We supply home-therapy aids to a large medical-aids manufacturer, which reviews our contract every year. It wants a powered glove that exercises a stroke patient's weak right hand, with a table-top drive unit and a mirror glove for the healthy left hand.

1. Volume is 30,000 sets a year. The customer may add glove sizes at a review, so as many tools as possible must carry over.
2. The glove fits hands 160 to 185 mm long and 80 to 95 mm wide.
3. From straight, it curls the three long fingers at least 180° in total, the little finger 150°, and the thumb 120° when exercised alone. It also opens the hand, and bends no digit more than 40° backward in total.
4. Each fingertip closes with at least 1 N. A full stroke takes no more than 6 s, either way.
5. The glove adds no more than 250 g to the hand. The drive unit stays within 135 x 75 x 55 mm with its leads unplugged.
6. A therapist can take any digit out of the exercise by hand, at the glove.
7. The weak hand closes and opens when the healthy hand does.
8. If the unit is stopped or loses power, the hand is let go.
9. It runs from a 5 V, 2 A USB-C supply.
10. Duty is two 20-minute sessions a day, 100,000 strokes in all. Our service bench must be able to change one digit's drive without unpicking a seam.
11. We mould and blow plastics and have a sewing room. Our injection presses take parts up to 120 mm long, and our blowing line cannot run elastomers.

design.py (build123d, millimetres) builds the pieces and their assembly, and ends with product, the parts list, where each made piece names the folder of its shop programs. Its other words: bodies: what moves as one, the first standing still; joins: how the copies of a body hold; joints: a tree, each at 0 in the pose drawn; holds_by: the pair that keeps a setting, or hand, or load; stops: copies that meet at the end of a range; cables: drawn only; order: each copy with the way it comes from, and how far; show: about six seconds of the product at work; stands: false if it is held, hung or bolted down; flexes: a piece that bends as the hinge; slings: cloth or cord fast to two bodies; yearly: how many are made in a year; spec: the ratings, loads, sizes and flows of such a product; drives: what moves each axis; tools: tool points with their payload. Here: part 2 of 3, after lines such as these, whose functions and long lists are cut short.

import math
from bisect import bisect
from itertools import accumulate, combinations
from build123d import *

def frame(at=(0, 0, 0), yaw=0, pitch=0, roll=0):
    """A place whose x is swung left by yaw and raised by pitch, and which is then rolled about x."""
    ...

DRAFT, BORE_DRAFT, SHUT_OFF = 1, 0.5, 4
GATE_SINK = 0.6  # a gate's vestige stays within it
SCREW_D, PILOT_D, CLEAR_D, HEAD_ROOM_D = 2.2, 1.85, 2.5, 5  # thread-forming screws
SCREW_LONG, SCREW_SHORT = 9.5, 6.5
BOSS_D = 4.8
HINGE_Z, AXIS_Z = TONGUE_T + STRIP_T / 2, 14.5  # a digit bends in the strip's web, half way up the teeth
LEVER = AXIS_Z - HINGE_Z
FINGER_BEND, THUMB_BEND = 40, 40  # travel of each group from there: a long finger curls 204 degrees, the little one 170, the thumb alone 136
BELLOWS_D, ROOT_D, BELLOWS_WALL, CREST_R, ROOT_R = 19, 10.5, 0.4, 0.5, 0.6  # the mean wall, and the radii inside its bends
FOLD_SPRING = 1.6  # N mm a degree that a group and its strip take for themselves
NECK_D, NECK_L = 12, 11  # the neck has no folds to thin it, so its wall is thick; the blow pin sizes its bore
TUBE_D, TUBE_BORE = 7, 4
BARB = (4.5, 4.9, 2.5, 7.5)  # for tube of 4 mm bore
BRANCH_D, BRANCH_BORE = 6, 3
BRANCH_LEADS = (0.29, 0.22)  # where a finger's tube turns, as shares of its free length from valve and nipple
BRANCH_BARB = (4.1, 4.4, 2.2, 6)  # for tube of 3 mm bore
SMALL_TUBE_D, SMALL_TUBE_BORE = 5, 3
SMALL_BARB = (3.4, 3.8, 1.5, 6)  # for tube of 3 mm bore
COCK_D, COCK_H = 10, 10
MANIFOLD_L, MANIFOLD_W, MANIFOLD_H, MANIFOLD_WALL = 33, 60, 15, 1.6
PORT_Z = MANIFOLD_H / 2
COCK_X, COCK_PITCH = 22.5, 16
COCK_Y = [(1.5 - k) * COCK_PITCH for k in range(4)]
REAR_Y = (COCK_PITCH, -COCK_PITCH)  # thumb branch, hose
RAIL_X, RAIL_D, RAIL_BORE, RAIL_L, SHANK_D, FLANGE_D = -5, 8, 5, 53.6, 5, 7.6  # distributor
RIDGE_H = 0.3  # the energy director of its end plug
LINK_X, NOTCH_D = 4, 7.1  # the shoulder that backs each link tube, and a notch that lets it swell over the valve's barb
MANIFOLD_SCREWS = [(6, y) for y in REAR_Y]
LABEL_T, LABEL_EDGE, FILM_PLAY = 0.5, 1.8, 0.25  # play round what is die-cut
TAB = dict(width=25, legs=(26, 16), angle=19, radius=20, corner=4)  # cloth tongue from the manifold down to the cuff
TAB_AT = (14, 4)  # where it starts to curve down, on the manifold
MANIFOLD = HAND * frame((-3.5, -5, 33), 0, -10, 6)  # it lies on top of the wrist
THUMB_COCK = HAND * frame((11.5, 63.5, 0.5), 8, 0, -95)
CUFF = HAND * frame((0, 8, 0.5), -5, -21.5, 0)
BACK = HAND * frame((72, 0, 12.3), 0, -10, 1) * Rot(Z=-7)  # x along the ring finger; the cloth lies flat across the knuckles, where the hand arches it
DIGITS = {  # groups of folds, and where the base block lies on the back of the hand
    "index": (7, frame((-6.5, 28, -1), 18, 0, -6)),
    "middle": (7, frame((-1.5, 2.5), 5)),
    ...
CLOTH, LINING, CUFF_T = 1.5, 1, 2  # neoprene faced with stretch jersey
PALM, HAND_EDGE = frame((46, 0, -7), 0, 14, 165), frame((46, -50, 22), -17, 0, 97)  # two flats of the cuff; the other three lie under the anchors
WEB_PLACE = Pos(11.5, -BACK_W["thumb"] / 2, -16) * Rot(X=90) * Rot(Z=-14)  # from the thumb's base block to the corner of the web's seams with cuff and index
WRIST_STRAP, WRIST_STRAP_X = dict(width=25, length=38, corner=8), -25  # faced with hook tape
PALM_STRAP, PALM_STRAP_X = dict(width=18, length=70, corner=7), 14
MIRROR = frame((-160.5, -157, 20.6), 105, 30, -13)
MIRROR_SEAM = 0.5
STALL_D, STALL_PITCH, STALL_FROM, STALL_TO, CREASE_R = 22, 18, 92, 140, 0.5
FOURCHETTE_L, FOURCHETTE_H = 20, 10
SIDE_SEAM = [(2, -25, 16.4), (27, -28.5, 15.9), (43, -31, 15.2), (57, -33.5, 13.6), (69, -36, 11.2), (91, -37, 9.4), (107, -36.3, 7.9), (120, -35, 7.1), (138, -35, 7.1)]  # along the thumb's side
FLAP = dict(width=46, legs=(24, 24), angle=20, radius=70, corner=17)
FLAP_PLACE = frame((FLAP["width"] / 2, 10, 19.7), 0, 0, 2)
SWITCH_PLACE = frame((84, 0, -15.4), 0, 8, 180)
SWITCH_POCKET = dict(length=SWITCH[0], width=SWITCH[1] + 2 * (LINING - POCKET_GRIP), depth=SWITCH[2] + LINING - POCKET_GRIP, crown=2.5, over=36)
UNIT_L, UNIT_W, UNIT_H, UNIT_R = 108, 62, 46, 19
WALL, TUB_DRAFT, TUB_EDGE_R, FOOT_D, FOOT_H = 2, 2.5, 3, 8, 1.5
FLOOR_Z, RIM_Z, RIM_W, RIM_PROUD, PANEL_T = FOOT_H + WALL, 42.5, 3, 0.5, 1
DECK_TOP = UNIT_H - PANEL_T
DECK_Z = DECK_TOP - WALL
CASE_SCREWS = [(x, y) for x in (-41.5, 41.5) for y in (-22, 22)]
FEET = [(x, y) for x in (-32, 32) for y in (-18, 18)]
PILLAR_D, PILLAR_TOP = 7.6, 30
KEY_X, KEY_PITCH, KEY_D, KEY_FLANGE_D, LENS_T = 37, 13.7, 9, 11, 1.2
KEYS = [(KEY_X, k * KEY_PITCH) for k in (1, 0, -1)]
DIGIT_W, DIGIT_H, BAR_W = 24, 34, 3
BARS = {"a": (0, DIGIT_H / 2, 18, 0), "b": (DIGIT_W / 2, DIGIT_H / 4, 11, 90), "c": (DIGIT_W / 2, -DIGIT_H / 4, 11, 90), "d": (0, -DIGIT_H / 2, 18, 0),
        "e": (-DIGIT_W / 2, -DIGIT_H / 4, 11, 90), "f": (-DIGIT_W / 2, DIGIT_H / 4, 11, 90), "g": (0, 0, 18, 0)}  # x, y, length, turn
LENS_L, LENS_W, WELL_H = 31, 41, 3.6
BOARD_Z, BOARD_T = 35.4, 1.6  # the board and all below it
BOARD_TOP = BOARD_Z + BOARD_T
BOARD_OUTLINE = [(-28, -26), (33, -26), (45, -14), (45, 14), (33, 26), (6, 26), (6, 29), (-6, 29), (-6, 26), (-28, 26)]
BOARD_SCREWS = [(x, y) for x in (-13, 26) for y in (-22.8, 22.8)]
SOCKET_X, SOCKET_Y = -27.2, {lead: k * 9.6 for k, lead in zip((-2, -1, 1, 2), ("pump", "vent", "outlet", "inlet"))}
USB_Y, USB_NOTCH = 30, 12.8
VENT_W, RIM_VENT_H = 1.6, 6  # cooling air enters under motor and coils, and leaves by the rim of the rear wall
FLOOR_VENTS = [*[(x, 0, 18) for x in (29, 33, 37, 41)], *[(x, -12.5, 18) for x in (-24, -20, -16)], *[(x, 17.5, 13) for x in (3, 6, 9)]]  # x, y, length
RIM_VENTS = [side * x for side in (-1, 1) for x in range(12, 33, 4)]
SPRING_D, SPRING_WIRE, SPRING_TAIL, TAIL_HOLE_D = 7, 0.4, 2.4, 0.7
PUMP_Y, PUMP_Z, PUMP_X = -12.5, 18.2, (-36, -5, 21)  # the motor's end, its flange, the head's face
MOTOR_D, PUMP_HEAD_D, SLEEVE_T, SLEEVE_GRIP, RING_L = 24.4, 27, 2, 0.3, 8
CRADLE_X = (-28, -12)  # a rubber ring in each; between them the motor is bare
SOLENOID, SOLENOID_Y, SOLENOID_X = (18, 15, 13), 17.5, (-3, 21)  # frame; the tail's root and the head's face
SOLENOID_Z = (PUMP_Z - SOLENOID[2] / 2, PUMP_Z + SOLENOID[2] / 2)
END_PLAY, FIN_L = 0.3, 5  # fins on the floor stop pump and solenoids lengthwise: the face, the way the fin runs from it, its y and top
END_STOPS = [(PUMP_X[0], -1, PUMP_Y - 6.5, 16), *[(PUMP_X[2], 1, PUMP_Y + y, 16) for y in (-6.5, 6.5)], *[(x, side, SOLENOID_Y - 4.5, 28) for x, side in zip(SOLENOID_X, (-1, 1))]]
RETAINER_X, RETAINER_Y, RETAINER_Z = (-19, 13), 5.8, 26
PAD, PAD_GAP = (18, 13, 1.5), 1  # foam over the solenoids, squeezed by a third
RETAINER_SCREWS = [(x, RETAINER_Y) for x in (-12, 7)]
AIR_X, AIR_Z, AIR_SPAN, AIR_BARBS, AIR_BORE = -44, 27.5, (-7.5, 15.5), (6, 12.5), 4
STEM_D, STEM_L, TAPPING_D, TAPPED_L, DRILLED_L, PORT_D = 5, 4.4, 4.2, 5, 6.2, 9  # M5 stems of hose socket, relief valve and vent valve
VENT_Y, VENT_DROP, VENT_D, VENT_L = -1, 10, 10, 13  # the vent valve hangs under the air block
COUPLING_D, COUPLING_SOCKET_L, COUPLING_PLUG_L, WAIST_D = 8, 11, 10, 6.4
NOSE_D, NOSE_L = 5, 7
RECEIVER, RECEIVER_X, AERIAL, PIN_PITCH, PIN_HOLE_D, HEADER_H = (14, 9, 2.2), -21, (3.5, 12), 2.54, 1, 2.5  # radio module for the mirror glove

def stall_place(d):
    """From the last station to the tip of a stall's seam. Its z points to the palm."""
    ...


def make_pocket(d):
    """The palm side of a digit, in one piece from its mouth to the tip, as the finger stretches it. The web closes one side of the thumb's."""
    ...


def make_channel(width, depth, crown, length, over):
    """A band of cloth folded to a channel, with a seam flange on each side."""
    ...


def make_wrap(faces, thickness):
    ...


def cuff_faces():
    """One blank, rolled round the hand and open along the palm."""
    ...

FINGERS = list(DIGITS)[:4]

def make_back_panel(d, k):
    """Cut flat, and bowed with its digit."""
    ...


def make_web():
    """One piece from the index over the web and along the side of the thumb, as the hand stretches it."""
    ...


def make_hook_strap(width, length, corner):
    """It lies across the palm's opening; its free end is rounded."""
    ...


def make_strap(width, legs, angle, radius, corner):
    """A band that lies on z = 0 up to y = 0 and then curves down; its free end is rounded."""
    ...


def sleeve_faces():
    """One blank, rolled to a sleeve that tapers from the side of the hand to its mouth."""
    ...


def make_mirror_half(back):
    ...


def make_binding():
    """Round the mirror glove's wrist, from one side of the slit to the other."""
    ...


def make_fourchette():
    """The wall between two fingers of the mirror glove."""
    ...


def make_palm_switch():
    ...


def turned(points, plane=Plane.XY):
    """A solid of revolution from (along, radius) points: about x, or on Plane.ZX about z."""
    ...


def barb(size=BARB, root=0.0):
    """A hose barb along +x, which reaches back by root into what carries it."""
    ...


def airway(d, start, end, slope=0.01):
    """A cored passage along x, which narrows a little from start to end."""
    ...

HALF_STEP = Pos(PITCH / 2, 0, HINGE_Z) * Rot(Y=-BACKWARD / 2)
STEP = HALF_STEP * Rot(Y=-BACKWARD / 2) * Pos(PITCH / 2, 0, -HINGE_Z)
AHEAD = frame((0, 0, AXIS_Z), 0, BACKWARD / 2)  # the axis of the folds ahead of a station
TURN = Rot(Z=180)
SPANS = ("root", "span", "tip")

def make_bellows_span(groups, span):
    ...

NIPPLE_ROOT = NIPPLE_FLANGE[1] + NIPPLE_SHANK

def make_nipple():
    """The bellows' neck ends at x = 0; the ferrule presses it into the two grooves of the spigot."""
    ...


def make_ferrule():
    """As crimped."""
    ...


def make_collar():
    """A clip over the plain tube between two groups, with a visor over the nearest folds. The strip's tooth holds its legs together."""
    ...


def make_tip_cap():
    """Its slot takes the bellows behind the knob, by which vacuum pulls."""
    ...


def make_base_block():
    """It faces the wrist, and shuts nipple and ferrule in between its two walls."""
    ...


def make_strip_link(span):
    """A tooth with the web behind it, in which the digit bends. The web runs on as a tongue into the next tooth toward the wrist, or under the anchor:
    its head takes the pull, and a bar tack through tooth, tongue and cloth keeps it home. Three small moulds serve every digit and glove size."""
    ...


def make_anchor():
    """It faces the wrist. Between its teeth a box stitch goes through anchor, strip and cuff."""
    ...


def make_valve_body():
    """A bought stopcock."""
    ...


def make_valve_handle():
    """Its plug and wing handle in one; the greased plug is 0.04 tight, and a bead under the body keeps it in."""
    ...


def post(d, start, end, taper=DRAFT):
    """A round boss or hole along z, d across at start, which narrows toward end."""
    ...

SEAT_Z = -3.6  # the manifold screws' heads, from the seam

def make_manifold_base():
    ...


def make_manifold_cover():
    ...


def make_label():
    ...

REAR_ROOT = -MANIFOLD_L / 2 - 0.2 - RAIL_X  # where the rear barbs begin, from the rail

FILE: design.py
def distributor_cores():
    """Passages by the way their pins leave."""
    return {"+Y": [Rot(Z=90) * airway(RAIL_BORE, RAIL_L / 2, -RAIL_L / 2 + 1.5)],
            "+X": [Pos(Y=y) * airway(BRANCH_BARB[2], LINK_X - RAIL_X + BRANCH_BARB[3], 0, 0.005) for y in COCK_Y],
            "-X": [Pos(Y=y) * airway(size[2], REAR_ROOT - size[3], 0, 0.005) for y, size in zip(REAR_Y, (BRANCH_BARB, BARB))]}


def make_distributor():
    with BuildPart() as rail:
        Cylinder(RAIL_D / 2, RAIL_L, rotation=(90, 0, 0))
        with Locations([(LINK_X - RAIL_X, y) for y in COCK_Y]):
            add([barb(BRANCH_BARB), airway(BRANCH_D - 0.4, 0, RAIL_X - LINK_X, 0)])
        for y, size in zip(REAR_Y, (BRANCH_BARB, BARB)):
            add(Pos(REAR_ROOT, y) * Rot(Z=180) * barb(size))
        with Locations([Pos(REAR_ROOT, y) * Rot(Z=180) for y in REAR_Y]):
            wall = -MANIFOLD_WALL - 0.5  # a flange inside the wall takes a pull on the hose
            add(turned([(0, 0), (0, SHANK_D / 2), (wall, SHANK_D / 2), (wall, FLANGE_D / 2), (wall - 1.4, FLANGE_D / 2), (wall - 1.4, SHANK_D / 2), (REAR_ROOT, SHANK_D / 2), (REAR_ROOT, 0)]))
        for cores in distributor_cores().values():
            add(cores, mode=Mode.SUBTRACT)
    return rail.part


def make_rail_plug():
    """Welded ultrasonically. It is drawn standing on its energy director, which melts down."""
    ridge_r, r = (RAIL_D + RAIL_BORE) / 4, RAIL_BORE / 2
    ridge = [(RIDGE_H, ridge_r + 0.3), (0, ridge_r + 0.05), (0, ridge_r - 0.05), (RIDGE_H, ridge_r - 0.3)]
    return turned([(1.2, 0), (1.2, RAIL_D / 2), (RIDGE_H, RAIL_D / 2), *ridge, (RIDGE_H, r - 0.02), (-0.9, r - 0.03), (-1.2, r - 0.3), (-1.2, 0)])


def make_tube(start, end, via=(), lead=None, d=TUBE_D, bore=TUBE_BORE, grip=BARB[3]):
    """A length of tube from the root of one barb to that of another; each barb points along its place's x.
    It runs on for lead past each barb, then by the corners via, and takes each corner in the widest arc."""
    (a, u), (b, v) = ((place.position, Plane(place).x_dir) for place in (start, end))
    lead = lead or [(b + v * grip - a - u * grip).length / 3.7] * 2
    corners = [a + u * (grip - lead[0]), a + u * (grip + lead[0]), *map(Vector, via), b + v * (grip + lead[1]), b + v * (grip - lead[1])]
    with BuildPart() as tube:
        with BuildLine() as path:
            at = a + u * 0.3
            for before, corner, after in zip(corners, corners[1:], corners[2:]):
                into, out = corner - before, after - corner
                if into.get_angle(out) > 0.5:
                    reach = min(into.length, out.length) / 2 - 0.1
                    Line(at, corner - into.normalized() * reach)
                    at = TangentArc(corner - into.normalized() * reach, corner + out.normalized() * reach, tangent=into) @ 1
            Line(at, b + v * 0.3)
        with BuildSketch(Plane(a + u * 0.3, z_dir=u)) as ring:
            Circle(d / 2)
            Circle(bore / 2, mode=Mode.SUBTRACT)
        sweep(ring.sketch, path.wire())
    return tube.part


# Pump unit
def unit_plan(inset, z):
    with BuildSketch(Plane.XY.offset(z)) as plan:
        RectangleRounded(UNIT_L - 2 * inset, UNIT_W - 2 * inset, UNIT_R - inset)
    return plan.sketch


def wall_x(z):
    """The outside of the tub's left wall at a height."""
    return -UNIT_L / 2 + RIM_PROUD + (RIM_Z - z) * math.tan(math.radians(TUB_DRAFT))


def tub_body(wall=0.0):
    with BuildPart() as tub:
        extrude(unit_plan(RIM_PROUD + wall, RIM_Z), amount=RIM_Z - FOOT_H - wall, dir=(0, 0, -1), taper=TUB_DRAFT)
        fillet(tub.faces().sort_by(Axis.Z)[0].edges(), TUB_EDGE_R - wall)
    return tub.part


def rib(x, span, top):
    """A drafted rib across the tub's floor."""
    with BuildPart() as blade:
        with BuildSketch(Plane.XY.offset(FLOOR_Z)) as plan:
            with Locations((x, sum(span) / 2)):
                Rectangle(1.4, span[1] - span[0])
        extrude(plan.sketch, amount=top - FLOOR_Z, taper=DRAFT)
    return blade.part


def corner_tie(x, y):
    with BuildPart() as tie:
        with BuildSketch(Plane(frame((x, y, FLOOR_Z - 0.5), math.degrees(math.atan2(y, x * 0.45))))) as plan:
            Rectangle(7, 4.4, align=(Align.MIN, Align.CENTER))
        extrude(plan.sketch, amount=PILLAR_TOP - FLOOR_Z - 0.5, taper=0.5)
        add(tub_body(WALL / 2), mode=Mode.INTERSECT)
    return tie.part


def screw_wells():
    return [Pos(*at) * post(HEAD_ROOM_D + 0.4, FOOT_H, PILLAR_TOP - 3, 0.5) for at in CASE_SCREWS]


def post_cores():
    return [Pos(*at) * post(3.8, FOOT_H, RETAINER_Z - SCREW_LONG - 1.5, 2) for at in RETAINER_SCREWS]


def end_stop(face, side, y, top):
    with BuildPart() as fin:
        with BuildSketch(Plane.XY.offset(FLOOR_Z - 0.5)) as plan:
            with Locations((face + side * (END_PLAY + FIN_L / 2), y)):
                Rectangle(FIN_L, 1.6)
        extrude(plan.sketch, amount=top - FLOOR_Z + 0.5, taper=BORE_DRAFT)
    return fin.part


AIR_REACH = (AIR_X - wall_x(AIR_Z) - WALL) * math.cos(math.radians(TUB_DRAFT))  # the air block stands square to the drafted wall
PORTS = [(0, AIR_Z - (AIR_REACH + WALL / 2) * math.sin(math.radians(TUB_DRAFT)), STEM_D + 0.4)]  # y, z, diameter


def port_holes():
    return [Pos(0, y, z) * airway(d, wall_x(z) - 2, wall_x(z) + WALL + 0.3) for y, z, d in PORTS]


def rim_notches():
    """The USB socket's notch in the rear wall, and the vents beside it."""
    with BuildPart() as notches:
        with BuildSketch(Plane.XZ.offset(-UNIT_W / 2)) as outline:
            with Locations((0, RIM_Z)):
                Trapezoid(USB_NOTCH + 1, RIM_Z - BOARD_Z + 0.2, 90 - SHUT_OFF, rotation=180, align=(Align.CENTER, Align.MIN))
            with Locations([(x, RIM_Z) for x in RIM_VENTS]):
                Trapezoid(VENT_W + 0.4, RIM_VENT_H, 90 - SHUT_OFF, rotation=180, align=(Align.CENTER, Align.MIN))
        extrude(outline.sketch, amount=4)
    return notches.part


def make_tub():
    with BuildPart() as tub:
        add(tub_body())
        add(tub_body(WALL), mode=Mode.SUBTRACT)
        for x, y in CASE_SCREWS:  # pillars, each tied into its corner
            add(Pos(x, y) * post(PILLAR_D + 0.5, FLOOR_Z - 0.5, PILLAR_TOP, 0.5))
            add(corner_tie(x, y))
        with BuildPart(mode=Mode.PRIVATE) as cradles:
            add([rib(x, (PUMP_Y - 10, PUMP_Y + 10), 9) for x in CRADLE_X])
            with Locations((0, PUMP_Y, PUMP_Z)):
                Cylinder(MOTOR_D / 2 + SLEEVE_T, UNIT_L, rotation=(0, 90, 0), mode=Mode.SUBTRACT)
        add(cradles.part)
        with BuildPart(mode=Mode.PRIVATE) as beds:
            add([rib(x, (SOLENOID_Y - 9.2, SOLENOID_Y + 9.6), FLOOR_Z + 4) for x in (SOLENOID_X[0] + 3, SOLENOID_X[0] + 15)])
            with Locations((0, SOLENOID_Y, SOLENOID_Z[0])):
                Box(UNIT_L, SOLENOID[1] + 0.5, SOLENOID[2], mode=Mode.SUBTRACT)
        add(beds.part)
        add([end_stop(*stop) for stop in END_STOPS])
        with Locations(RETAINER_SCREWS):
            add(post(BOSS_D + 2.2, FLOOR_Z, RETAINER_Z, 2.5))
            add(post(PILOT_D, RETAINER_Z, RETAINER_Z - SCREW_LONG, 0.5), mode=Mode.SUBTRACT)
        with Locations(CASE_SCREWS):
            add([post(CLEAR_D, PILLAR_TOP - 3, PILLAR_TOP, 0), post(BOSS_D + 0.1, PILLAR_TOP, PILLAR_TOP - 1, 0)], mode=Mode.SUBTRACT)
        with BuildSketch(Plane.XY.offset(FOOT_H)) as vents:
            for x, y, length in FLOOR_VENTS:
                with Locations((x, y)):
                    SlotOverall(length, VENT_W, rotation=90)
        extrude(vents.sketch, amount=WALL, mode=Mode.SUBTRACT)
        add([*screw_wells(), *post_cores(), *port_holes(), rim_notches()], mode=Mode.SUBTRACT)
    return tub.part


def bar_sketch(grow=0.0):
    with BuildSketch() as bars:
        for x, y, length, turn in BARS.values():
            with Locations((x, y)):
                SlotOverall(length + 2 * grow, BAR_W + 2 * grow, rotation=turn)
    return bars.sketch


def make_top_frame():
    with BuildPart() as top:
        extrude(unit_plan(0, RIM_Z), amount=UNIT_H - RIM_Z, taper=DRAFT)
        fillet(top.faces().sort_by(Axis.Z)[-1].edges(), 1.5)
        lip = RIM_PROUD + WALL + 0.15
        extrude(unit_plan(lip, RIM_Z), amount=-1.5)
        extrude(unit_plan(lip + 1.2, DECK_Z), amount=-3, mode=Mode.SUBTRACT)
        extrude(unit_plan(RIM_W - FILM_PLAY, UNIT_H), amount=-PANEL_T, mode=Mode.SUBTRACT)
        extrude(Pos(Z=DECK_Z) * bar_sketch(1.1), amount=WELL_H, dir=(0, 0, -1), taper=DRAFT)  # a light well under each bar
        extrude(Pos(Z=DECK_TOP) * bar_sketch(), amount=6, dir=(0, 0, -1), taper=DRAFT, mode=Mode.SUBTRACT)
        with Locations((0, 0, DECK_TOP)):
            Box(LENS_L + 0.2, LENS_W + 0.2, 2 * LENS_T, mode=Mode.SUBTRACT)
        with Locations(KEYS):
            add([post(KEY_FLANGE_D + 0.2, DECK_TOP, DECK_TOP - LENS_T, 0), post(KEY_D, DECK_TOP, DECK_Z, 0)], mode=Mode.SUBTRACT)
        for places, z in ((CASE_SCREWS, PILLAR_TOP - 1), (BOARD_SCREWS, BOARD_TOP)):
            with Locations(places):
                add(post(BOSS_D + 0.2, DECK_Z, z, 0.5))
                add(post(PILOT_D, z, min(z + SCREW_LONG, DECK_Z + 0.4), 0.5), mode=Mode.SUBTRACT)
        with BuildSketch(Plane.XY.offset(DECK_Z)) as fingers:  # they bear on the air block
            with Locations([(AIR_X + 1.5, y) for y in (-5.8, 9)]):
                Rectangle(8, 1.4)
        extrude(fingers.sketch, amount=DECK_Z - AIR_Z - 2, dir=(0, 0, -1), taper=0.5)
        with Locations((AIR_X, 0, AIR_Z)):
            Cylinder(RAIL_D / 2, 30, rotation=(90, 0, 0), mode=Mode.SUBTRACT)
    return top.part


def make_front_panel():
    with BuildPart() as panel:
        extrude(unit_plan(RIM_W, 0), amount=PANEL_T)
        extrude(bar_sketch(), amount=PANEL_T, mode=Mode.SUBTRACT)
        with Locations(KEYS):
            Cylinder(KEY_D / 2, 2 * PANEL_T, mode=Mode.SUBTRACT)
    return panel.part


def make_digit_lens():
    with BuildPart() as lens:
        Box(LENS_L, LENS_W, LENS_T, align=(Align.CENTER, Align.CENTER, Align.MAX))
        split(bisect_by=Plane.ZX.offset(LENS_W / 2 - GATE_SINK), keep=Keep.BOTTOM)
        extrude(bar_sketch(-FILM_PLAY), amount=PANEL_T)
    return lens.part


def make_key_lens():
    """A touch key: lit from below, with the sensing spring against its underside."""
    with BuildPart() as key:
        Cylinder(KEY_FLANGE_D / 2, LENS_T, align=(Align.CENTER, Align.CENTER, Align.MAX))
        Cylinder(KEY_D / 2 - FILM_PLAY, PANEL_T, align=(Align.CENTER, Align.CENTER, Align.MIN))
        chamfer(key.edges().sort_by(Axis.Z)[-1], 0.2)
        split(bisect_by=Plane.YZ.offset(KEY_FLANGE_D / 2 - GATE_SINK), keep=Keep.BOTTOM)
    return key.part


SPRING_L, TAIL_X = DECK_TOP - LENS_T - BOARD_TOP, (SPRING_D - SPRING_WIRE) / 2


def make_touch_spring():
    with BuildPart() as spring:
        Cylinder(SPRING_D / 2, SPRING_L, align=(Align.CENTER, Align.CENTER, Align.MIN))
        Hole(SPRING_D / 2 - SPRING_WIRE)
        with Locations((TAIL_X, 0, SPRING_WIRE)):
            Cylinder(SPRING_WIRE / 2 - 0.01, SPRING_TAIL + SPRING_WIRE, align=(Align.CENTER, Align.CENTER, Align.MAX))
    return spring.part


def make_board():
    with BuildPart() as board:
        with BuildSketch() as plan:
            Polygon(*BOARD_OUTLINE, align=None)
            fillet(plan.vertices(), 1)
            with Locations(BOARD_SCREWS):
                Circle(CLEAR_D / 2, mode=Mode.SUBTRACT)
            with Locations(KEYS), GridLocations(2 * TAIL_X, 0, 2, 1):
                Circle(TAIL_HOLE_D / 2, mode=Mode.SUBTRACT)
            with Locations((RECEIVER_X, 0)), GridLocations(0, PIN_PITCH, 1, 3):
                Circle(PIN_HOLE_D / 2, mode=Mode.SUBTRACT)
        extrude(plan.sketch, amount=BOARD_T)
    return board.part


WING_Z = (PUMP_Z + MOTOR_D / 2 + SLEEVE_T - 0.3, SOLENOID_Z[1] + SOLENOID[2] / 2 + PAD_GAP)  # squeezes the sleeve and the pad
LIP_Y = SOLENOID_Y + SOLENOID[1] / 2 + 0.2
RETAINER_UNDERSIDE = [(PUMP_Y - 6, WING_Z[0]), (RETAINER_Y - 4.6, WING_Z[0]), (RETAINER_Y - 3.9, RETAINER_Z), (RETAINER_Y + 3.9, RETAINER_Z), (RETAINER_Y + 4.3, WING_Z[1]),
                      (LIP_Y - 0.1, WING_Z[1]), (LIP_Y + 0.2, WING_Z[1] - 4), (LIP_Y + 1.6, WING_Z[1] - 4)]


def make_retainer():
    """Bridges pump and solenoids: a wing on each, the screws in the valley between, a lip outside the solenoids."""
    pump, valves, y = WING_Z[0] + WALL, WING_Z[1] + WALL, RETAINER_Y
    with BuildPart() as retainer:
        with BuildSketch(Plane.YZ.offset(RETAINER_X[0])) as profile:
            with BuildLine():
                Polyline(*RETAINER_UNDERSIDE, (LIP_Y + 1.5, valves), (y + 2.7, valves), (y + 2.4, RETAINER_Z + WALL), (y - 2.4, RETAINER_Z + WALL), (y - 3, pump), (PUMP_Y - 5.9, pump), close=True)
            make_face()
        extrude(profile.sketch, amount=RETAINER_X[1] - RETAINER_X[0], dir=(1, 0, 0))
        for x, side in zip(RETAINER_X, (-1, 1)):
            split(bisect_by=Plane((x, 0, RETAINER_Z), z_dir=(side, 0, math.tan(math.radians(DRAFT)))), keep=Keep.BOTTOM)
        with BuildSketch(Plane.XY.offset(valves)) as corner:  # room for the head of a board screw
            with Locations((BOARD_SCREWS[1][0] + 3.5, BOARD_SCREWS[1][1] - 3.5)):
                RectangleRounded(20, 20, 2, align=(Align.MAX, Align.MIN))
        extrude(corner.sketch, amount=8, dir=(0, 0, -1), taper=DRAFT, mode=Mode.SUBTRACT)
        with Locations(RETAINER_SCREWS):
            add(post(CLEAR_D, RETAINER_Z, RETAINER_Z + WALL, 0), mode=Mode.SUBTRACT)
    return retainer.part


def make_pad():
    with BuildPart() as pad:
        with BuildSketch() as plan:
            RectangleRounded(*PAD[:2], 1)
        extrude(plan.sketch, amount=PAD[2])
    return pad.part


TAPPED_PORTS = [((-AIR_REACH, 0, 0), (1, 0, 0)), ((0, AIR_SPAN[0], 0), (0, 1, 0)), ((0, VENT_Y, -VENT_DROP), (0, 0, 1))]  # hose socket, relief valve, vent valve


def air_block_cores():
    return {"-Y": [Rot(Z=90) * airway(AIR_BORE, AIR_SPAN[0], AIR_SPAN[1] - 1.5)],
            "+X": [Pos(Y=y) * airway(SMALL_BARB[2], RAIL_D / 2 + SMALL_BARB[3], 0) for y in AIR_BARBS],
            "-X": [airway(AIR_BORE - 0.8, -AIR_REACH, 0)],
            "-Z": [Pos(Y=VENT_Y) * post(BARB[2], -VENT_DROP, 0)]}


def make_air_block(tapped=True):
    """Joins both solenoids, the relief valve, the vent valve and the hose socket."""
    with BuildPart() as block:
        with Locations((0, sum(AIR_SPAN) / 2)):
            Cylinder(RAIL_D / 2, AIR_SPAN[1] - AIR_SPAN[0], rotation=(90, 0, 0))
        add([airway(PORT_D, 0, -AIR_REACH, 0), Pos(Y=VENT_Y) * post(PORT_D + 0.4, 0, -VENT_DROP)])
        with Locations([(RAIL_D / 2, y) for y in AIR_BARBS]):
            add(barb(SMALL_BARB, 2))
        for cores in air_block_cores().values():
            add(cores, mode=Mode.SUBTRACT)
        for at, along in TAPPED_PORTS if tapped else ():
            with Locations(Plane(at, z_dir=along)):
                add(Rot(Z=90) * turned([(0, 0), (0, STEM_D / 2), (TAPPED_L, STEM_D / 2), (TAPPED_L, TAPPING_D / 2), (DRILLED_L, TAPPING_D / 2), (DRILLED_L + 0.3 * TAPPING_D, 0)], Plane.ZX), mode=Mode.SUBTRACT)
    return block.part


def make_pump_sleeve():
    a, b = -RING_L / 2, RING_L / 2
    return turned([(a, MOTOR_D / 2 - SLEEVE_GRIP), (b, MOTOR_D / 2 - SLEEVE_GRIP), (b, MOTOR_D / 2 + SLEEVE_T), (a, MOTOR_D / 2 + SLEEVE_T)])


# Bought parts
def make_pump():
    """A 370 motor with its diaphragm head; outlet below, inlet above."""
    end, flange, face = PUMP_X
    with BuildPart() as pump:
        add(turned([(end - 1.5, 0), (end - 1.5, 3.2), (end, 3.2), (end, MOTOR_D / 2 - 0.6), (end + 0.6, MOTOR_D / 2), (flange, MOTOR_D / 2), (flange, PUMP_HEAD_D / 2),
                    *[(flange + x + dx, PUMP_HEAD_D / 2 - dr) for x in (13, 19) for dx, dr in ((0, 0), (0.3, 0.4), (0.6, 0))], (face - 1, PUMP_HEAD_D / 2), (face, PUMP_HEAD_D / 2 - 1), (face, 0)]))
        with Locations([(face, 0, z - PUMP_Z) for z in SOLENOID_Z]):
            add(barb(SMALL_BARB))
            add(airway(SMALL_BARB[2], SMALL_BARB[3], -4), mode=Mode.SUBTRACT)
        with Locations([(end - 1, 0, z) for z in (-9, 9)]):
            Box(2, 2, 0.5)
    return pump.part


def make_solenoid():
    """The head's barb is the common port, the tail's leads to the glove, the hole in the head's side is the vent."""
    tail, face = SOLENOID_X
    length, width, height = SOLENOID
    with BuildPart() as valve:
        with Locations((tail + length / 2, 0)):
            Box(*SOLENOID)
            Box(length - 3, width - 2, height, mode=Mode.SUBTRACT)
            Cylinder(height / 2 - 0.5, length - 3, rotation=(0, 90, 0))
        with Locations(((tail + length + face) / 2, 0)):
            Box(face - tail - length, 11, 11)
            with Locations((0, 5.5)):
                Cylinder(0.8, 4, rotation=(90, 0, 0), mode=Mode.SUBTRACT)
        with Locations(Pos(face, 0), Pos(tail, 0) * Rot(Z=180)):
            add(barb(SMALL_BARB))
        with Locations(((tail + face) / 2, 0)):
            Cylinder(SMALL_BARB[2] / 2, face - tail + 2 * SMALL_BARB[3], rotation=(0, 90, 0), mode=Mode.SUBTRACT)
    return valve.part


def stem(length=STEM_L, bore=0):
    """The outline of an M5 stem behind x = 0."""
    return [(-length, bore / 2), (-length, STEM_D / 2 - 0.4), (0.4 - length, STEM_D / 2), (0, STEM_D / 2)]


def make_relief_valve():
    return turned([*stem(), (0, 4), (9, 4), (10, 3), (10, 0)])


def make_vent_valve():
    """Drawn shut, as it is while the unit works."""
    return turned([*stem(bore=2), (0, VENT_D / 2), (VENT_L - 0.5, VENT_D / 2), (VENT_L, VENT_D / 2 - 0.5), (VENT_L, 0), (0, 0), (0, 1)])

def make_hose_socket():
    """Its stem draws the air block against the wall."""
    r, mouth = COUPLING_D / 2, COUPLING_SOCKET_L
    return turned([*stem(STEM_L + WALL, BARB[2]), (0, r), (mouth - 0.5, r), (mouth, r - 0.5), (mouth, NOSE_D / 2 + 0.4), (mouth - 0.6, NOSE_D / 2),
                   (mouth - NOSE_L - 0.2, NOSE_D / 2), (mouth - NOSE_L - 0.2, BARB[2] / 2)])


def make_hose_plug():
    """It pushes in and swivels; the O-ring in its groove and the detent are left undrawn."""
    r, nose, waist = COUPLING_D / 2, NOSE_D / 2 + 0.02, WAIST_D / 2
    with BuildPart() as plug:
        add(turned([(-NOSE_L, 0), (-NOSE_L, nose - 0.4), (0.6 - NOSE_L, nose), (0, nose), (0, waist), (1.5, waist), (3, r), (COUPLING_PLUG_L - 3, r), (COUPLING_PLUG_L, TUBE_D / 2), (COUPLING_PLUG_L, 0)]))
        with Locations((COUPLING_PLUG_L, 0)):
            add(barb())
        add(airway(BARB[2], -NOSE_L, COUPLING_PLUG_L + BARB[3], 0), mode=Mode.SUBTRACT)
    return plug.part


def make_receiver():
    """It stands on a three-pin header at its origin; the coil aerial points to -x."""
    with BuildPart() as module:
        Box(PIN_PITCH, 3 * PIN_PITCH, HEADER_H, align=(Align.CENTER, Align.CENTER, Align.MIN))
        with GridLocations(0, PIN_PITCH, 1, 3):
            Box(0.64, 0.64, 3, align=(Align.CENTER, Align.CENTER, Align.MAX))
        with Locations((PIN_PITCH / 2, 0, HEADER_H)):
            Box(*RECEIVER, align=(Align.MAX, Align.CENTER, Align.MIN))
        add(Pos(PIN_PITCH / 2 - RECEIVER[0], 0, HEADER_H + RECEIVER[2] / 2) * airway(AERIAL[0], 0, -AERIAL[1], 0))
    return module.part


def make_usb_socket():
    """USB-C receptacle: shell 8.94 x 3.26, mouth at y = 0."""
    with BuildPart() as usb:
        with BuildSketch(Plane.XZ) as shell:
            SlotOverall(8.94, 3.26)
        extrude(shell.sketch, amount=6.8)
        with BuildSketch(Plane.XZ) as mouth:
            SlotOverall(8.34, 2.56)
        extrude(mouth.sketch, amount=6.2, mode=Mode.SUBTRACT)
    return usb.part


def make_usb_plug():
    with BuildPart() as plug:
        with BuildSketch(Plane.XZ.offset(-0.6)) as grip:
            SlotOverall(11, 6)
        extrude(grip.sketch, amount=-16)
        with BuildSketch(Plane.XZ.offset(-0.6)) as shell:  # drawn into the socket's springs
            SlotOverall(8.38, 2.6)
        extrude(shell.sketch, amount=6.65)
        add(Rot(Z=90) * turned([(16, 0), (16, 2.6), (23, 2), (23, 0)]))
    return plug.part


def make_adapter():
    with BuildPart() as adapter:
        Box(42, 34, 22, align=(Align.CENTER, Align.CENTER, Align.MIN))
        fillet(adapter.edges().filter_by(Axis.X), 5)
        fillet([e for face in adapter.faces().filter_by(Axis.X) for e in face.edges()], 1.5)
        with Locations([(28, y, 11) for y in (-6.35, 6.35)]):  # flat mains blades, 12.7 apart
            Box(16, 1.5, 6.3)
    return adapter.part


def make_lead_socket():
    """JST PH, two poles, side entry; its mouth is at x = 0."""
    with BuildPart() as header:
        Box(6, 7.9, 5.5, align=(Align.MIN, Align.CENTER, Align.MIN))
        with Locations((0, 0, 0.5)):
            Box(4.9, 5.9, 4.6, align=(Align.MIN, Align.CENTER, Align.MIN), mode=Mode.SUBTRACT)
        with Locations((0, 0, 5)):
            Box(4, 2.1, 1, align=(Align.MIN, Align.CENTER, Align.MIN), mode=Mode.SUBTRACT)
    return header.part


def make_lead_plug():
    with BuildPart() as plug:
        with Locations((-2, 0, 0.55)):
            Box(6.9, 5.8, 4.5, align=(Align.MIN, Align.CENTER, Align.MIN))
        with Locations((-2, 0, 5)):
            Box(5.9, 2, 0.5, align=(Align.MIN, Align.CENTER, Align.MIN))
    return plug.part


def make_screw(length):
    with BuildPart() as screw:
        add(turned([(-length, 0), (-length, 0.2), (-length + 1.76, SCREW_D / 2), (0, SCREW_D / 2), (0, 2.1), (1.06, 2.1), (1.83, 1.4), (1.83, 0)], Plane.ZX))
        with Locations(Pos(Z=1.83), Pos(Z=1.83) * Rot(Z=90)):
            Box(2, 0.5, 1.6, mode=Mode.SUBTRACT)
    return screw.part


def make_foot():
    return turned([(0, 0), (0, FOOT_D / 2), (-FOOT_H, 3.35), (-FOOT_H, 0)], Plane.ZX)


# Places. A digit's station 0 is its base block, the last its tip cap; group k of the folds lies between stations k - 1 and k.
LAST = {d: n for d, (n, _) in DIGITS.items()}
BASE = {d: BACK * place for d, (_, place) in DIGITS.items()}
STATION = {(d, k): place for d, n in LAST.items() for k, place in enumerate(accumulate([STEP] * n, lambda a, b: a * b, initial=BASE[d]))}
FIXED = {d: int(d != "little") for d in DIGITS}  # the last station that lies on the back of the hand
LONG, SHORT = FINGERS[:3], ["little", "thumb"]
LONG_N, SHORT_N = LAST["index"], LAST["thumb"]
GROUPS = [(d, k) for d, k in STATION if k]
COLLARS = [(d, k) for d, k in GROUPS if k < LAST[d]]
BENDS = [(d, k) for d, k in GROUPS if k > FIXED[d]]
NECKS = {d: BASE[d] * Pos(-NECK_L, 0, AXIS_Z) * TURN for d in DIGITS}
COCKS = {**{d: MANIFOLD * Pos(COCK_X, y, PORT_Z) for d, y in zip(FINGERS, COCK_Y)}, "thumb": THUMB_COCK}
RAIL = MANIFOLD * Pos(RAIL_X, 0, PORT_Z)
AIR_BLOCK = Pos(AIR_X, 0, AIR_Z) * Rot(Y=-TUB_DRAFT)
VENT = AIR_BLOCK * Pos(0, VENT_Y, -VENT_DROP) * Rot(Y=90)
HOSE_SOCKET = AIR_BLOCK * Pos(X=-AIR_REACH - WALL) * TURN
HOSE_PLUG = HOSE_SOCKET * Pos(X=COUPLING_SOCKET_L)
TAB_PLACE = MANIFOLD * frame((*TAB_AT, -CLOTH), -90)
USB = Pos(0, USB_Y, BOARD_TOP + 1.63)
ADAPTER = frame((290, 92, 0), 20)
THUMB_LOOP_WAY = [(143, -222, 42), (175, -231, 50)]
HOSE_WAY = [(-133, -12, 13), (-150, -52, TUBE_D / 2), (-137, -106, TUBE_D / 2), (-20, -252, TUBE_D / 2), (70, -285, TUBE_D / 2), (164, -296, 57), (225, -282, 46)]  # it returns over the forearm


def on_palm(d):
    return STATION[d, LAST[d]] * stall_place(d)


def spans(digits, span):
    """Digit and station of each such span of a bellows, which lies behind that station."""
    return [(d, k) for d, k in STATION if d in digits and span == SPANS[(k > 0) + (k == LAST[d])]]


def span_places(digits, span):
    return [STATION[d, k - 1] * AHEAD if k else BASE[d] * Pos(Z=AXIS_Z) for d, k in spans(digits, span)]


def strip_links(span):
    return [(d, k) for d, k in GROUPS if span == SPANS[(k > 1) + (k == LAST[d])]]


def branch_tube(start, end, via=(), lead=None):
    return make_tube(start, end, via, lead, BRANCH_D, BRANCH_BORE, BRANCH_BARB[3])


def make_finger_tube(d):
    start, end = COCKS[d] * Pos(X=COCK_D / 2), NECKS[d] * Pos(X=NIPPLE_ROOT)
    free = (end.position - start.position).length - 2 * BRANCH_BARB[3]
    return branch_tube(start, end, lead=[share * free for share in BRANCH_LEADS])


def make_link_tube():
    return branch_tube(Pos(X=LINK_X), Pos(X=COCK_X - COCK_D / 2) * TURN)


def make_thumb_loop_tube():
    return branch_tube(THUMB_COCK * Pos(X=-COCK_D / 2) * TURN, RAIL * Pos(REAR_ROOT, REAR_Y[0]) * TURN, THUMB_LOOP_WAY, (12, 14))


def make_hose():
    return make_tube(HOSE_PLUG * Pos(X=COUPLING_PLUG_L), RAIL * Pos(REAR_ROOT, REAR_Y[1]) * TURN, HOSE_WAY, (14, 7))


def small_tube(start, end, lead=None):
    return make_tube(start, end, (), lead, SMALL_TUBE_D, SMALL_TUBE_BORE, SMALL_BARB[3])


def make_pump_tube():
    return small_tube(Pos(PUMP_X[2], PUMP_Y), Pos(SOLENOID_X[1], SOLENOID_Y), (14, 14))


def make_valve_tube(k):
    return small_tube(AIR_BLOCK * Pos(RAIL_D / 2, AIR_BARBS[k]), Pos(SOLENOID_X[0], SOLENOID_Y, SOLENOID_Z[k]) * TURN)


if __name__ == "__main__":
    bellows, strip = {(n, span): make_bellows_span(n, span) for n in (LONG_N, SHORT_N) for span in SPANS}, {span: make_strip_link(span) for span in SPANS}
    finger_back, fingertip_back = (make_back_panel("index", k) for k in (4, 6))
    collar, cap, block, anchor, nipple, ferrule = make_collar(), make_tip_cap(), make_base_block(), make_anchor(), make_nipple(), make_ferrule()
    pocket, fourchette = make_pocket("index"), make_fourchette()
    cock, handle, link_tube, pump_tube, sleeve = make_valve_body(), make_valve_handle(), make_link_tube(), make_pump_tube(), make_pump_sleeve()
    long_screw, short_screw, foot = make_screw(SCREW_LONG), make_screw(SCREW_SHORT), make_foot()
    key, spring, header, lead_plug, solenoid = make_key_lens(), make_touch_spring(), make_lead_socket(), make_lead_plug(), make_solenoid()
    assembly = Compound(children=[
        Location() * make_tub(),  # Tub-1
        Location() * make_top_frame(),  # Top frame-1
        Pos(Z=DECK_TOP) * make_front_panel(),  # Front panel-1
        Pos(Z=DECK_TOP) * make_digit_lens(),  # Digit lens-1
        *[Pos(*at, DECK_TOP) * key for at in KEYS[::2]],  # Key
        Pos(*KEYS[1], DECK_TOP) * key,  # Mode key-1
        *[Pos(*at, BOARD_TOP) * spring for at in KEYS],  # Touch spring
        Pos(Z=BOARD_Z) * make_board(),  # Board-1
        *[Pos(SOCKET_X, y, BOARD_TOP) * header for y in SOCKET_Y.values()],  # Lead socket
        *[Pos(SOCKET_X, y, BOARD_TOP) * lead_plug for y in SOCKET_Y.values()],  # Lead plug
        USB * make_usb_socket(),  # USB socket-1
        USB * make_usb_plug(),  # USB plug-1
        ADAPTER * make_adapter(),  # Adapter-1
        Pos(0, PUMP_Y, PUMP_Z) * make_pump(),  # Pump-1
        *[Pos(x, PUMP_Y, PUMP_Z) * sleeve for x in CRADLE_X],  # Pump sleeve
        Pos(0, SOLENOID_Y, SOLENOID_Z[0]) * solenoid,  # Outlet solenoid-1
        Pos(0, SOLENOID_Y, SOLENOID_Z[1]) * solenoid,  # Inlet solenoid-1
        *[Pos(Z=z) * pump_tube for z in SOLENOID_Z],  # Pump tube
        Location() * make_valve_tube(0),  # Pressure tube-1
        Location() * make_valve_tube(1),  # Vacuum tube-1
        Pos(SOLENOID_X[0] + SOLENOID[0] / 2 - 1, SOLENOID_Y, WING_Z[1] - PAD[2]) * make_pad(),  # Pad-1
        Location() * make_retainer(),  # Retainer-1
        AIR_BLOCK * make_air_block(),  # Air block-1
        AIR_BLOCK * Pos(Y=AIR_SPAN[0]) * Rot(Z=-90) * make_relief_valve(),  # Relief valve-1
        VENT * make_vent_valve(),  # Vent solenoid-1
        HOSE_SOCKET * make_hose_socket(),  # Hose socket-1
        HOSE_PLUG * make_hose_plug(),  # Hose plug-1
        Pos(RECEIVER_X, 0, BOARD_TOP) * make_receiver(),  # Receiver-1
        *[Pos(*at, PILLAR_TOP - 3) * Rot(X=180) * long_screw for at in CASE_SCREWS],  # Long screw
        *[Pos(*at, RETAINER_Z + WALL) * long_screw for at in RETAINER_SCREWS],  # Long screw
        *[Pos(*at, BOARD_Z) * Rot(X=180) * short_screw for at in BOARD_SCREWS],  # Short screw
        *[MANIFOLD * Pos(*at, PORT_Z + SEAT_Z) * Rot(X=180) * short_screw for at in MANIFOLD_SCREWS],  # Short screw
        *[Pos(*at, FOOT_H) * foot for at in FEET],  # Foot
        Location() * make_hose(),  # Hose-1
        MANIFOLD * Pos(Z=PORT_Z) * make_manifold_base(),  # Manifold base-1
        MANIFOLD * Pos(Z=PORT_Z) * make_manifold_cover(),  # Manifold cover-1
        MANIFOLD * Pos(Z=MANIFOLD_H - LABEL_T) * make_label(),  # Label-1
        TAB_PLACE * make_strap(**TAB),  # Tab-1
        RAIL * make_distributor(),  # Distributor-1
        RAIL * Pos(Y=RAIL_L / 2) * Rot(Z=90) * make_rail_plug(),  # Rail plug-1
        *[MANIFOLD * Pos(0, y, PORT_Z) * link_tube for y in COCK_Y],  # Link tube
        *[place * cock for place in COCKS.values()],  # Valve body
        *[place * handle for place in COCKS.values()],  # Valve handle
        Location() * make_finger_tube("index"),  # Index tube-1
        Location() * make_finger_tube("middle"),  # Middle tube-1
        Location() * make_finger_tube("ring"),  # Ring tube-1
        Location() * make_finger_tube("little"),  # Little tube-1
        Location() * make_finger_tube("thumb"),  # Thumb tube-1
        Location() * make_thumb_loop_tube(),  # Loop tube-1
        *[BASE[d] * TURN * block for d in DIGITS],  # Base block
        *[place * nipple for place in NECKS.values()],  # Nipple
        *[place * ferrule for place in NECKS.values()],  # Ferrule
        *[place * bellows[LONG_N, "root"] for place in span_places(LONG, "root")],  # Bellows 7 root
        *[place * bellows[LONG_N, "span"] for place in span_places(LONG, "span")],  # Bellows 7 span
        *[place * bellows[LONG_N, "tip"] for place in span_places(LONG, "tip")],  # Bellows 7 tip
        *[place * bellows[SHORT_N, "root"] for place in span_places(SHORT, "root")],  # Bellows 5 root
        *[place * bellows[SHORT_N, "span"] for place in span_places(SHORT, "span")],  # Bellows 5 span
        *[place * bellows[SHORT_N, "tip"] for place in span_places(SHORT, "tip")],  # Bellows 5 tip
        *[STATION[at] * collar for at in COLLARS],  # Collar
        *[STATION[at] * cap for at in LAST.items()],  # Tip cap
        *[BASE[d] * TURN * anchor for d in DIGITS],  # Anchor
        *[STATION[at] * strip["root"] for at in strip_links("root")],  # Strip root
        *[STATION[at] * strip["span"] for at in strip_links("span")],  # Strip span
        *[STATION[at] * strip["tip"] for at in strip_links("tip")],  # Strip tip
        CUFF * make_wrap(cuff_faces(), CUFF_T),  # Cuff-1
        BASE["thumb"] * WEB_PLACE * make_web(),  # Back web-1
        STATION["little", 0] * make_back_panel("little", 0),  # Back little lap-1
        STATION["index", 2] * make_back_panel("index", 2),  # Back index-1
        STATION["middle", 2] * make_back_panel("middle", 2),  # Back middle-1
        STATION["ring", 2] * make_back_panel("ring", 2),  # Back ring-1
        STATION["little", 2] * make_back_panel("little", 2),  # Back little-1
        STATION["thumb", 2] * make_back_panel("thumb", 2),  # Back thumb-1
        STATION["little", 4] * make_back_panel("little", 4),  # Back little tip-1
        STATION["thumb", 4] * make_back_panel("thumb", 4),  # Back thumb tip-1
        *[STATION[d, 4] * finger_back for d in LONG],  # Back finger
        *[STATION[d, 6] * fingertip_back for d in LONG],  # Back fingertip
        *[on_palm(d) * pocket for d in LONG],  # Finger pocket
        on_palm("little") * make_pocket("little"),  # Little pocket-1
        on_palm("thumb") * make_pocket("thumb"),  # Thumb pocket-1
        CUFF * PALM * frame((WRIST_STRAP_X, 0), 90) * make_hook_strap(**WRIST_STRAP),  # Wrist strap-1
        CUFF * PALM * frame((PALM_STRAP_X, 0), 90) * make_hook_strap(**PALM_STRAP),  # Palm strap-1
        MIRROR * Pos(Z=-MIRROR_SEAM) * make_mirror_half(True),  # Mirror back-1
        MIRROR * Pos(Z=MIRROR_SEAM) * make_mirror_half(False),  # Mirror palm-1
        MIRROR * make_wrap(sleeve_faces(), CLOTH),  # Mirror thumb-1
        *[MIRROR * Pos(STALL_TO - FOURCHETTE_L / 2, k * STALL_PITCH + LINING / 2) * Rot(X=90) * fourchette for k in (-1, 0, 1)],  # Fourchette
        MIRROR * FLAP_PLACE * make_strap(**FLAP),  # Mirror flap-1
        MIRROR * make_binding(),  # Binding-1
        MIRROR * SWITCH_PLACE * make_channel(**SWITCH_POCKET),  # Switch pocket-1
        MIRROR * SWITCH_PLACE * make_palm_switch(),  # Palm switch-1
    ])


def nth(piece, among, which):
    return f"{piece}-{list(among).index(which) + 1}"


def copies(piece, count, first=1):
    return [f"{piece}-{k}" for k in range(first, first + count)]


def link_of(d, k):
    return f"{d} {k}" if k > FIXED[d] else "frame"


def carrier(d, k):
    return nth("Collar", COLLARS, (d, k)) if (d, k) in COLLARS else nth("Tip cap" if k else "Base block", DIGITS, d)


def span_of(part, d, k):
    """The span of the bellows, or the link of the strip, that ends at a station."""
    kinds = {f"Strip {span}": strip_links(span) for span in SPANS} if part == "strip" else {f"Bellows {LAST[d]} {span}": spans(LONG if d in LONG else SHORT, span) for span in SPANS}
    return next(nth(name, places, (d, k)) for name, places in kinds.items() if (d, k) in places)


def spot(place, *at):
    return [round(v, 3) for v in (place * Pos(*at)).position]


def way(place, *along):
    return [round(v, 5) for v in (place * Pos(*along)).position - place.position]


def made(name, material, finish, **more):
    return {name: {"folder": name.lower().replace(" ", "_"), "material": material, "finish": finish, **more}}


def bought(name, what, material, finish, **more):
    return {name: {"bought": what, "material": material, "finish": finish, **more}}


def put(names, place=Location(), along=(0, 0, 1), travel=30):
    return {"put": [names] if isinstance(names, str) else names, "from": way(place, *along), "travel": travel}


def threaded(*names):
    """Soft tubes are bent into place and pushed onto their barbs; "threaded" stands for that"""
    return [{"put": [name], "in_place": "threaded"} for name in names]


def torque(pressure, bend):
    """N m about a hinge that is bent so far: the thrust on the folds' mean diameter, less their own spring."""
    return round((pressure * math.pi / 4 * ((BELLOWS_D + ROOT_D) / 2 - BELLOWS_WALL) ** 2 * LEVER - FOLD_SPRING * bend) / 1000, 3)


def bend_all(finger, *thumb):
    return {f"{d} bend {k}": thumb[(k - 2) % len(thumb)] if d == "thumb" else finger for d, k in BENDS}


def one_piece(name, lengths):
    """The spans of one part, with their places: they leave its tool together, as this group."""
    return {"group": name, "steps": [put(copy, place, (1, 0, 0), 4) for copy, place in lengths]}


# Cloth by the station in its middle: that on the digit's back, and that on its palm side
BACKS = {**{(d, 2): f"Back {d}-1" for d in DIGITS}, **{(d, 4): f"Back {d} tip-1" for d in SHORT},
         **{(d, k): nth(panel, LONG, d) for k, panel in ((4, "Back finger"), (6, "Back fingertip")) for d in LONG}}
STALLS = {(d, n - 2): nth("Finger pocket", LONG, d) if d in LONG else f"{d.capitalize()} pocket-1" for d, n in LAST.items()}
CARRIED = {**{panel: at for cloth in (BACKS, STALLS) for at, panel in cloth.items()}, "Back little lap-1": ("little", 1), "Back web-1": ("thumb", 3)}
BRANCH = {d: f"{d.capitalize()} tube-1" for d in DIGITS}
BLACK, GLOSS, BLUE, SKY, BLACK_CLOTH, SOFT_BLACK = "#1e1e21 plastic", "#26262a plastic", "#1c3cb0 fabric", "#1f8bf0 plastic", "#161618 fabric", "#1b1b1d rubber"
M5 = {"d": STEM_D, "pitch": 0.8}
M5_STEM = [{"male": True, **M5, "from": [-STEM_L, 0, 0], "to": [0, 0, 0]}]
STOPCOCK = "three-way plug stopcock for 3 mm tube, T-bored plug, third way a plain 1.8 mm hole in the side, 2 bar, plug greased with silicone, turns at 0.04 N m"
LEADS = {  # the way of each pair of wires from its plug, and the last points of each wire
    "pump": ([(-34.5, -20, 38), (-33.5, -24.3, 32), (-24, -26.3, 26.5), (-13, -26.3, 25.8), (-9.5, -25.4, 26.9), (-8, -23.6, 29.2), (-9.5, -22, 31),
              (-13, -21.3, 31.8), (-27, -21.3, 31.3), (-34, -20.5, 30.5)],
             [[(-38.3, -17, 29), (PUMP_X[0] - 2, PUMP_Y - 1, PUMP_Z + 9)], [(-37.7, -18.5, 24), (-37.8, -16.7, 15), (PUMP_X[0] - 2, PUMP_Y - 1, PUMP_Z - 9)]]),
    "vent": ([(-35, -9, 38), (-37.6, -7.5, 31), (-38.2, -7.3, 20), (-40, -9, 11), (-43, -12.5, 7.5), (-46, -15, 12), (-45.5, -13, 17), (-44, -9, 16.5)],
             [[spot(VENT, x, -VENT_D / 2, 0)] for x in (2.5, 4.5)]),
    "outlet": ([(-35, 11.5, 38), (-36, 18, 33.5), (-34, 23, 22), (-28, 23, 9), (-19, 24, 7), (-9, 25.3, 10)], [[(SOLENOID_X[0] + 1, LIP_Y, SOLENOID_Z[0] + z)] for z in (1, -1)]),
    "inlet": ([(-33.5, 20.5, 38), (-32.5, 23, 32), (-29, 24, 21), (-22, 24, 14), (-15, 24.5, 18), (-9, 25.5, 24)], [[(SOLENOID_X[0] + 1, LIP_Y, SOLENOID_Z[1] + z)] for z in (1, -1)]),
}
POLES = (("red plastic", 1), ("black plastic", -1))
THREAD_D, ZIGZAGS, STITCH, FLAP_SEAM = 0.6, 14, (2.5, 0.8, 0), -5
WEB_SEAM = Edge.make_three_point_arc((0, 17.6, 1.4), (0, 10.8, 12), (0, 0.5, 19.4))
STITCHING = [  # the zigzag that joins web and cuff, the seam across the flap, and the mirror glove's side seam
    [spot(BASE["thumb"] * WEB_PLACE, *(WEB_SEAM @ (k / ZIGZAGS) + Vector(STITCH) * (k % 2))) for k in range(ZIGZAGS + 1)],
    [spot(MIRROR * FLAP_PLACE, side * (FLAP["width"] / 2 - 1), FLAP_SEAM, CLOTH + THREAD_D / 2) for side in (-1, 1)],
    [spot(MIRROR * Pos(0, -THREAD_D / 3, THREAD_D / 3), *at) for at in SIDE_SEAM],
]

product = {
    "name": "Pneumatic hand rehabilitation glove with pump unit and mirror glove",
    "yearly": 30000,
    "stands": False,  # both gloves are worn
    "pieces": {
        **made("Tub", "ABS", "#55555a plastic"), **made("Top frame", "ABS", "#e2e4ea plastic"), **made("Front panel", "PC", "#45454f plastic"),
        **made("Digit lens", "PC", "#585863 plastic"), **made("Key", "PC", "#e8e8ee plastic"), **made("Mode key", "PC", "#4f86b8 plastic", folder="key"),
        **made("Board", "FR4", "green"), **made("Retainer", "ABS", BLACK),
        **made("Pump sleeve", "silicone", "#c8c8c8 rubber"), **made("Pad", "foam", SOFT_BLACK),
        **made("Air block", "ABS", BLACK, threads=[{"male": False, **M5, "from": list(at), "to": list(Vector(at) + Vector(along) * TAPPED_L)} for at, along in TAPPED_PORTS]),
        **made("Manifold base", "ABS", BLACK), **made("Manifold cover", "ABS", BLACK), **made("Label", "PC", "#45454c plastic"),
        **made("Distributor", "ABS", BLACK), **made("Rail plug", "ABS", BLACK),
        **made("Base block", "ABS", GLOSS), **made("Collar", "ABS", GLOSS), **made("Tip cap", "ABS", GLOSS), **made("Nipple", "ABS", BLACK),
        **{name: entry for n in (LONG_N, SHORT_N) for span in SPANS for name, entry in made(f"Bellows {n} {span}", "LDPE", BLACK, flexible=True).items()},
        **{name: entry for span in SPANS for name, entry in made(f"Strip {span}", "TPU", SKY).items()},
        **made("Anchor", "TPU", BLACK),
        **{name: entry for piece in (*(copy.split("-")[0] for copy in CARRIED), "Palm strap")
           for name, entry in made(piece, "fabric", BLUE).items()},
        **{name: entry for piece in ("Cuff", "Tab", "Wrist strap", "Mirror back", "Mirror palm", "Mirror thumb", "Mirror flap", "Fourchette", "Switch pocket")
           for name, entry in made(piece, "fabric", BLACK_CLOTH).items()},
        **bought("Binding", "elastic binding tape 10 mm, cut to length", "fabric", BLACK_CLOTH),
        **bought("Ferrule", "plain hose crimp ferrule, bore 12.5, wall 0.5, 9.5 long", "aluminium 1050-H14", "aluminium", grams=0.5),
        **bought("Hose", "silicone tube 7 x 4, cut to length", "silicone", SOFT_BLACK, tube=TUBE_D),
        **{name: entry for piece in ("Link tube", "Loop tube", *(f"{d.capitalize()} tube" for d in DIGITS))
           for name, entry in bought(piece, "silicone tube 6 x 3, cut to length", "silicone", SOFT_BLACK, tube=BRANCH_D).items()},
        **bought("Valve body", STOPCOCK, "PP", BLACK, grams=0.7), **bought("Valve handle", STOPCOCK, "acetal (POM)", "white plastic", grams=1.1),
        **{name: entry for piece in ("Pump tube", "Pressure tube", "Vacuum tube")
           for name, entry in bought(piece, "silicone tube 5 x 3, cut to length", "silicone", "#e4e4de rubber", tube=SMALL_TUBE_D).items()},
        **bought("Pump", "370 diaphragm air pump with motor, 5 V 4.5 W, 4 L/min, stalls at +110/-60 kPa", "steel DC01", "zinc steel", grams=62),
        **{name: entry for piece in ("Outlet solenoid", "Inlet solenoid")
           for name, entry in bought(piece, "3/2 solenoid air valve for -70 to +120 kPa, 5 V 1.1 W, tail normally closed", "steel DC01", "zinc steel", grams=15).items()},
        **bought("Vent solenoid", "2/2 solenoid air valve for -70 to +120 kPa, 5 V 0.8 W, normally open, M5 stem with sealing lip", "steel DC01", "zinc steel", grams=6, threads=M5_STEM),
        **bought("Relief valve", "relief valve 100 kPa, M5 stem with sealing lip", "acetal (POM)", "white plastic", grams=1, threads=M5_STEM),
        **bought("Hose socket", "socket of a push-in air coupling, with detent, M5 stem with sealant and 2.5 hexagon socket", "acetal (POM)", BLACK, grams=0.7,
                 threads=[{"male": True, **M5, "from": [-STEM_L - WALL, 0, 0], "to": [0, 0, 0]}]),
        **bought("Hose plug", "swivelling plug of a push-in air coupling, with captive O-ring, barb for 4 mm", "acetal (POM)", BLACK, grams=0.7),
        **bought("Touch spring", "touch-key spring 7 x 10, tinned wire 0.4, with solder tail", "spring steel", "tin", grams=0.15),
        **bought("Receiver", "433 MHz receiver module with coil aerial and 3-pin header, 5 V 5 mA", "FR4", "green", grams=1),
        **bought("Palm switch", "flat wireless push button 30 x 22 x 6, 433 MHz, one 60 ms telegram at press and one at release, with its CR2016 cell behind a screwed lid", "ABS", BLACK, grams=6),
        **bought("USB socket", "USB-C receptacle, 6 pins, 5 V 3 A", "stainless steel 304", "stainless steel", grams=0.4),
        **bought("USB plug", "USB-C plug, moulded on its lead", "PVC", "white plastic", grams=3),
        **bought("Adapter", "double-insulated plug-in USB power supply, 5 V 2 A", "PC V0", "white plastic", grams=42),
        **bought("Lead socket", "JST PH header S2B-PH-SM4-TB", "PA6", "#eee8d8 plastic", grams=0.3),
        **bought("Lead plug", "JST PH plug PHR-2", "PA6", "white plastic", grams=0.2),
        "Foot": {"bought": "FOOT 8x1.5"},
        "Long screw": {"bought": "TAPPING 2.2x9.5"}, "Short screw": {"bought": "TAPPING 2.2x6.5"},
    },
    "bodies": {
        "frame": ["Tub-1"],
        **{link_of(d, k): [carrier(d, k), span_of("strip", d, k), *[span_of("bellows", d, k + 1) for _ in range(k < LAST[d])], *[cloth for cloth, at in CARRIED.items() if at == (d, k)]] for d, k in BENDS},
        **{f"{d} handle": [nth("Valve handle", COCKS, d)] for d in COCKS},
    },
    "joins": [
        *[[span_of("bellows", d, 0), nth(other, DIGITS, d), "crimp"] for d in DIGITS for other in ("Ferrule", "Nipple")],
        *[[span_of("bellows", d, k), carrier(d, j), "snap"] for d, k in GROUPS for j in (k - 1, k)],
        *[[carrier(d, k), span_of("strip", d, k) if k else nth("Anchor", DIGITS, d), "snap"] for d, k in STATION],
        *[[*pair, "sew"] for d in DIGITS for pair in combinations((nth("Anchor", DIGITS, d), span_of("strip", d, 1), "Cuff-1"), 2)],
        *[[span_of("strip", d, k), span_of("strip", d, k + 1), "sew"] for d, k in COLLARS],
        *[[panel, span_of("strip", d, j), "sew"] for (d, k), panel in BACKS.items() for j in (k - 1, k, k + 1)],
        *[[pocket, BACKS[d, j], "sew"] for (d, k), pocket in STALLS.items() for j in (k - 1, k + 1)],
        *[[BACKS[d, 2], "Cuff-1", "sew"] for d in DIGITS if FIXED[d]], *[["Back little lap-1", other, "sew"] for other in (span_of("strip", "little", 1), "Cuff-1")],
        *[["Back web-1", other, "sew"] for other in ("Cuff-1", "Back thumb-1", "Back thumb tip-1", "Thumb pocket-1")],  # it laps the index's back, and the cuff's seam catches both
        # Two hook straps close the cuff along the palm, and the flap hooks onto the mirror glove's back.
        ["Wrist strap-1", "Cuff-1", "sew"], ["Palm strap-1", "Cuff-1", "sew"],
        *[["Mirror back-1", other, "sew"] for other in ("Mirror palm-1", "Mirror thumb-1", "Mirror flap-1", "Binding-1")],
        *[[half, wall, "sew"] for half in ("Mirror back-1", "Mirror palm-1") for wall in copies("Fourchette", 3)],
        *[["Mirror palm-1", other, "sew"] for other in ("Mirror thumb-1", "Switch pocket-1", "Binding-1")], ["Palm switch-1", "Switch pocket-1", "clamp"],
        # Tubes are stretched over barbs and pull off again
        *[[BRANCH[d], other, "press"] for d in DIGITS for other in (nth("Nipple", DIGITS, d), nth("Valve body", COCKS, d))],
        *[[f"Link tube-{k}", other, "press"] for k in range(1, 5) for other in ("Distributor-1", f"Valve body-{k}")],
        ["Loop tube-1", "Distributor-1", "press"], ["Loop tube-1", "Valve body-5", "press"], ["Hose-1", "Distributor-1", "press"], ["Hose-1", "Hose plug-1", "press"],
        ["Rail plug-1", "Distributor-1", "weld"], ["Label-1", "Manifold cover-1", "glue"], ["Manifold base-1", "Tab-1", "glue"], ["Tab-1", "Cuff-1", "sew"], ["Pad-1", "Retainer-1", "glue"],
        *[[f"Pump tube-{k}", other, "press"] for k, valve in ((1, "Outlet"), (2, "Inlet")) for other in ("Pump-1", f"{valve} solenoid-1")],
        ["Pressure tube-1", "Outlet solenoid-1", "press"], ["Vacuum tube-1", "Inlet solenoid-1", "press"],
        *[["Air block-1", other, "press"] for other in ("Pressure tube-1", "Vacuum tube-1")], *[[ring, "Pump-1", "press"] for ring in copies("Pump sleeve", 2)],
        *[["Board-1", part, "solder"] for part in ("USB socket-1", "Receiver-1", *copies("Lead socket", 4), *copies("Touch spring", 3))],
        # Plugs are held by their sockets' detents and contact springs
        *[[f"Lead plug-{k}", f"Lead socket-{k}", "press"] for k in range(1, 5)], ["USB plug-1", "USB socket-1", "press"], ["Hose plug-1", "Hose socket-1", "press"],
        ["Front panel-1", "Top frame-1", "glue"], *[[foot, "Tub-1", "glue"] for foot in copies("Foot", 4)],
    ],

    "joints": [
        *[{"name": f"{d} bend {k}", "type": "hinge", "on": link_of(d, k - 1), "moves": link_of(d, k), "at": spot(STATION[d, k - 1] * HALF_STEP), "axis": way(BASE[d], 0, 1, 0),
           "range": [0, THUMB_BEND if d == "thumb" else FINGER_BEND], "flexes": span_of("bellows", d, k)} for d, k in BENDS],
        *[{"name": f"{d} valve", "type": "hinge", "on": "frame", "moves": f"{d} handle", "at": spot(place), "axis": way(place, 0, 0, 1), "range": [0, 90],
           "holds_by": [nth("Valve handle", COCKS, d), nth("Valve body", COCKS, d)]} for d, place in COCKS.items()],
    ],
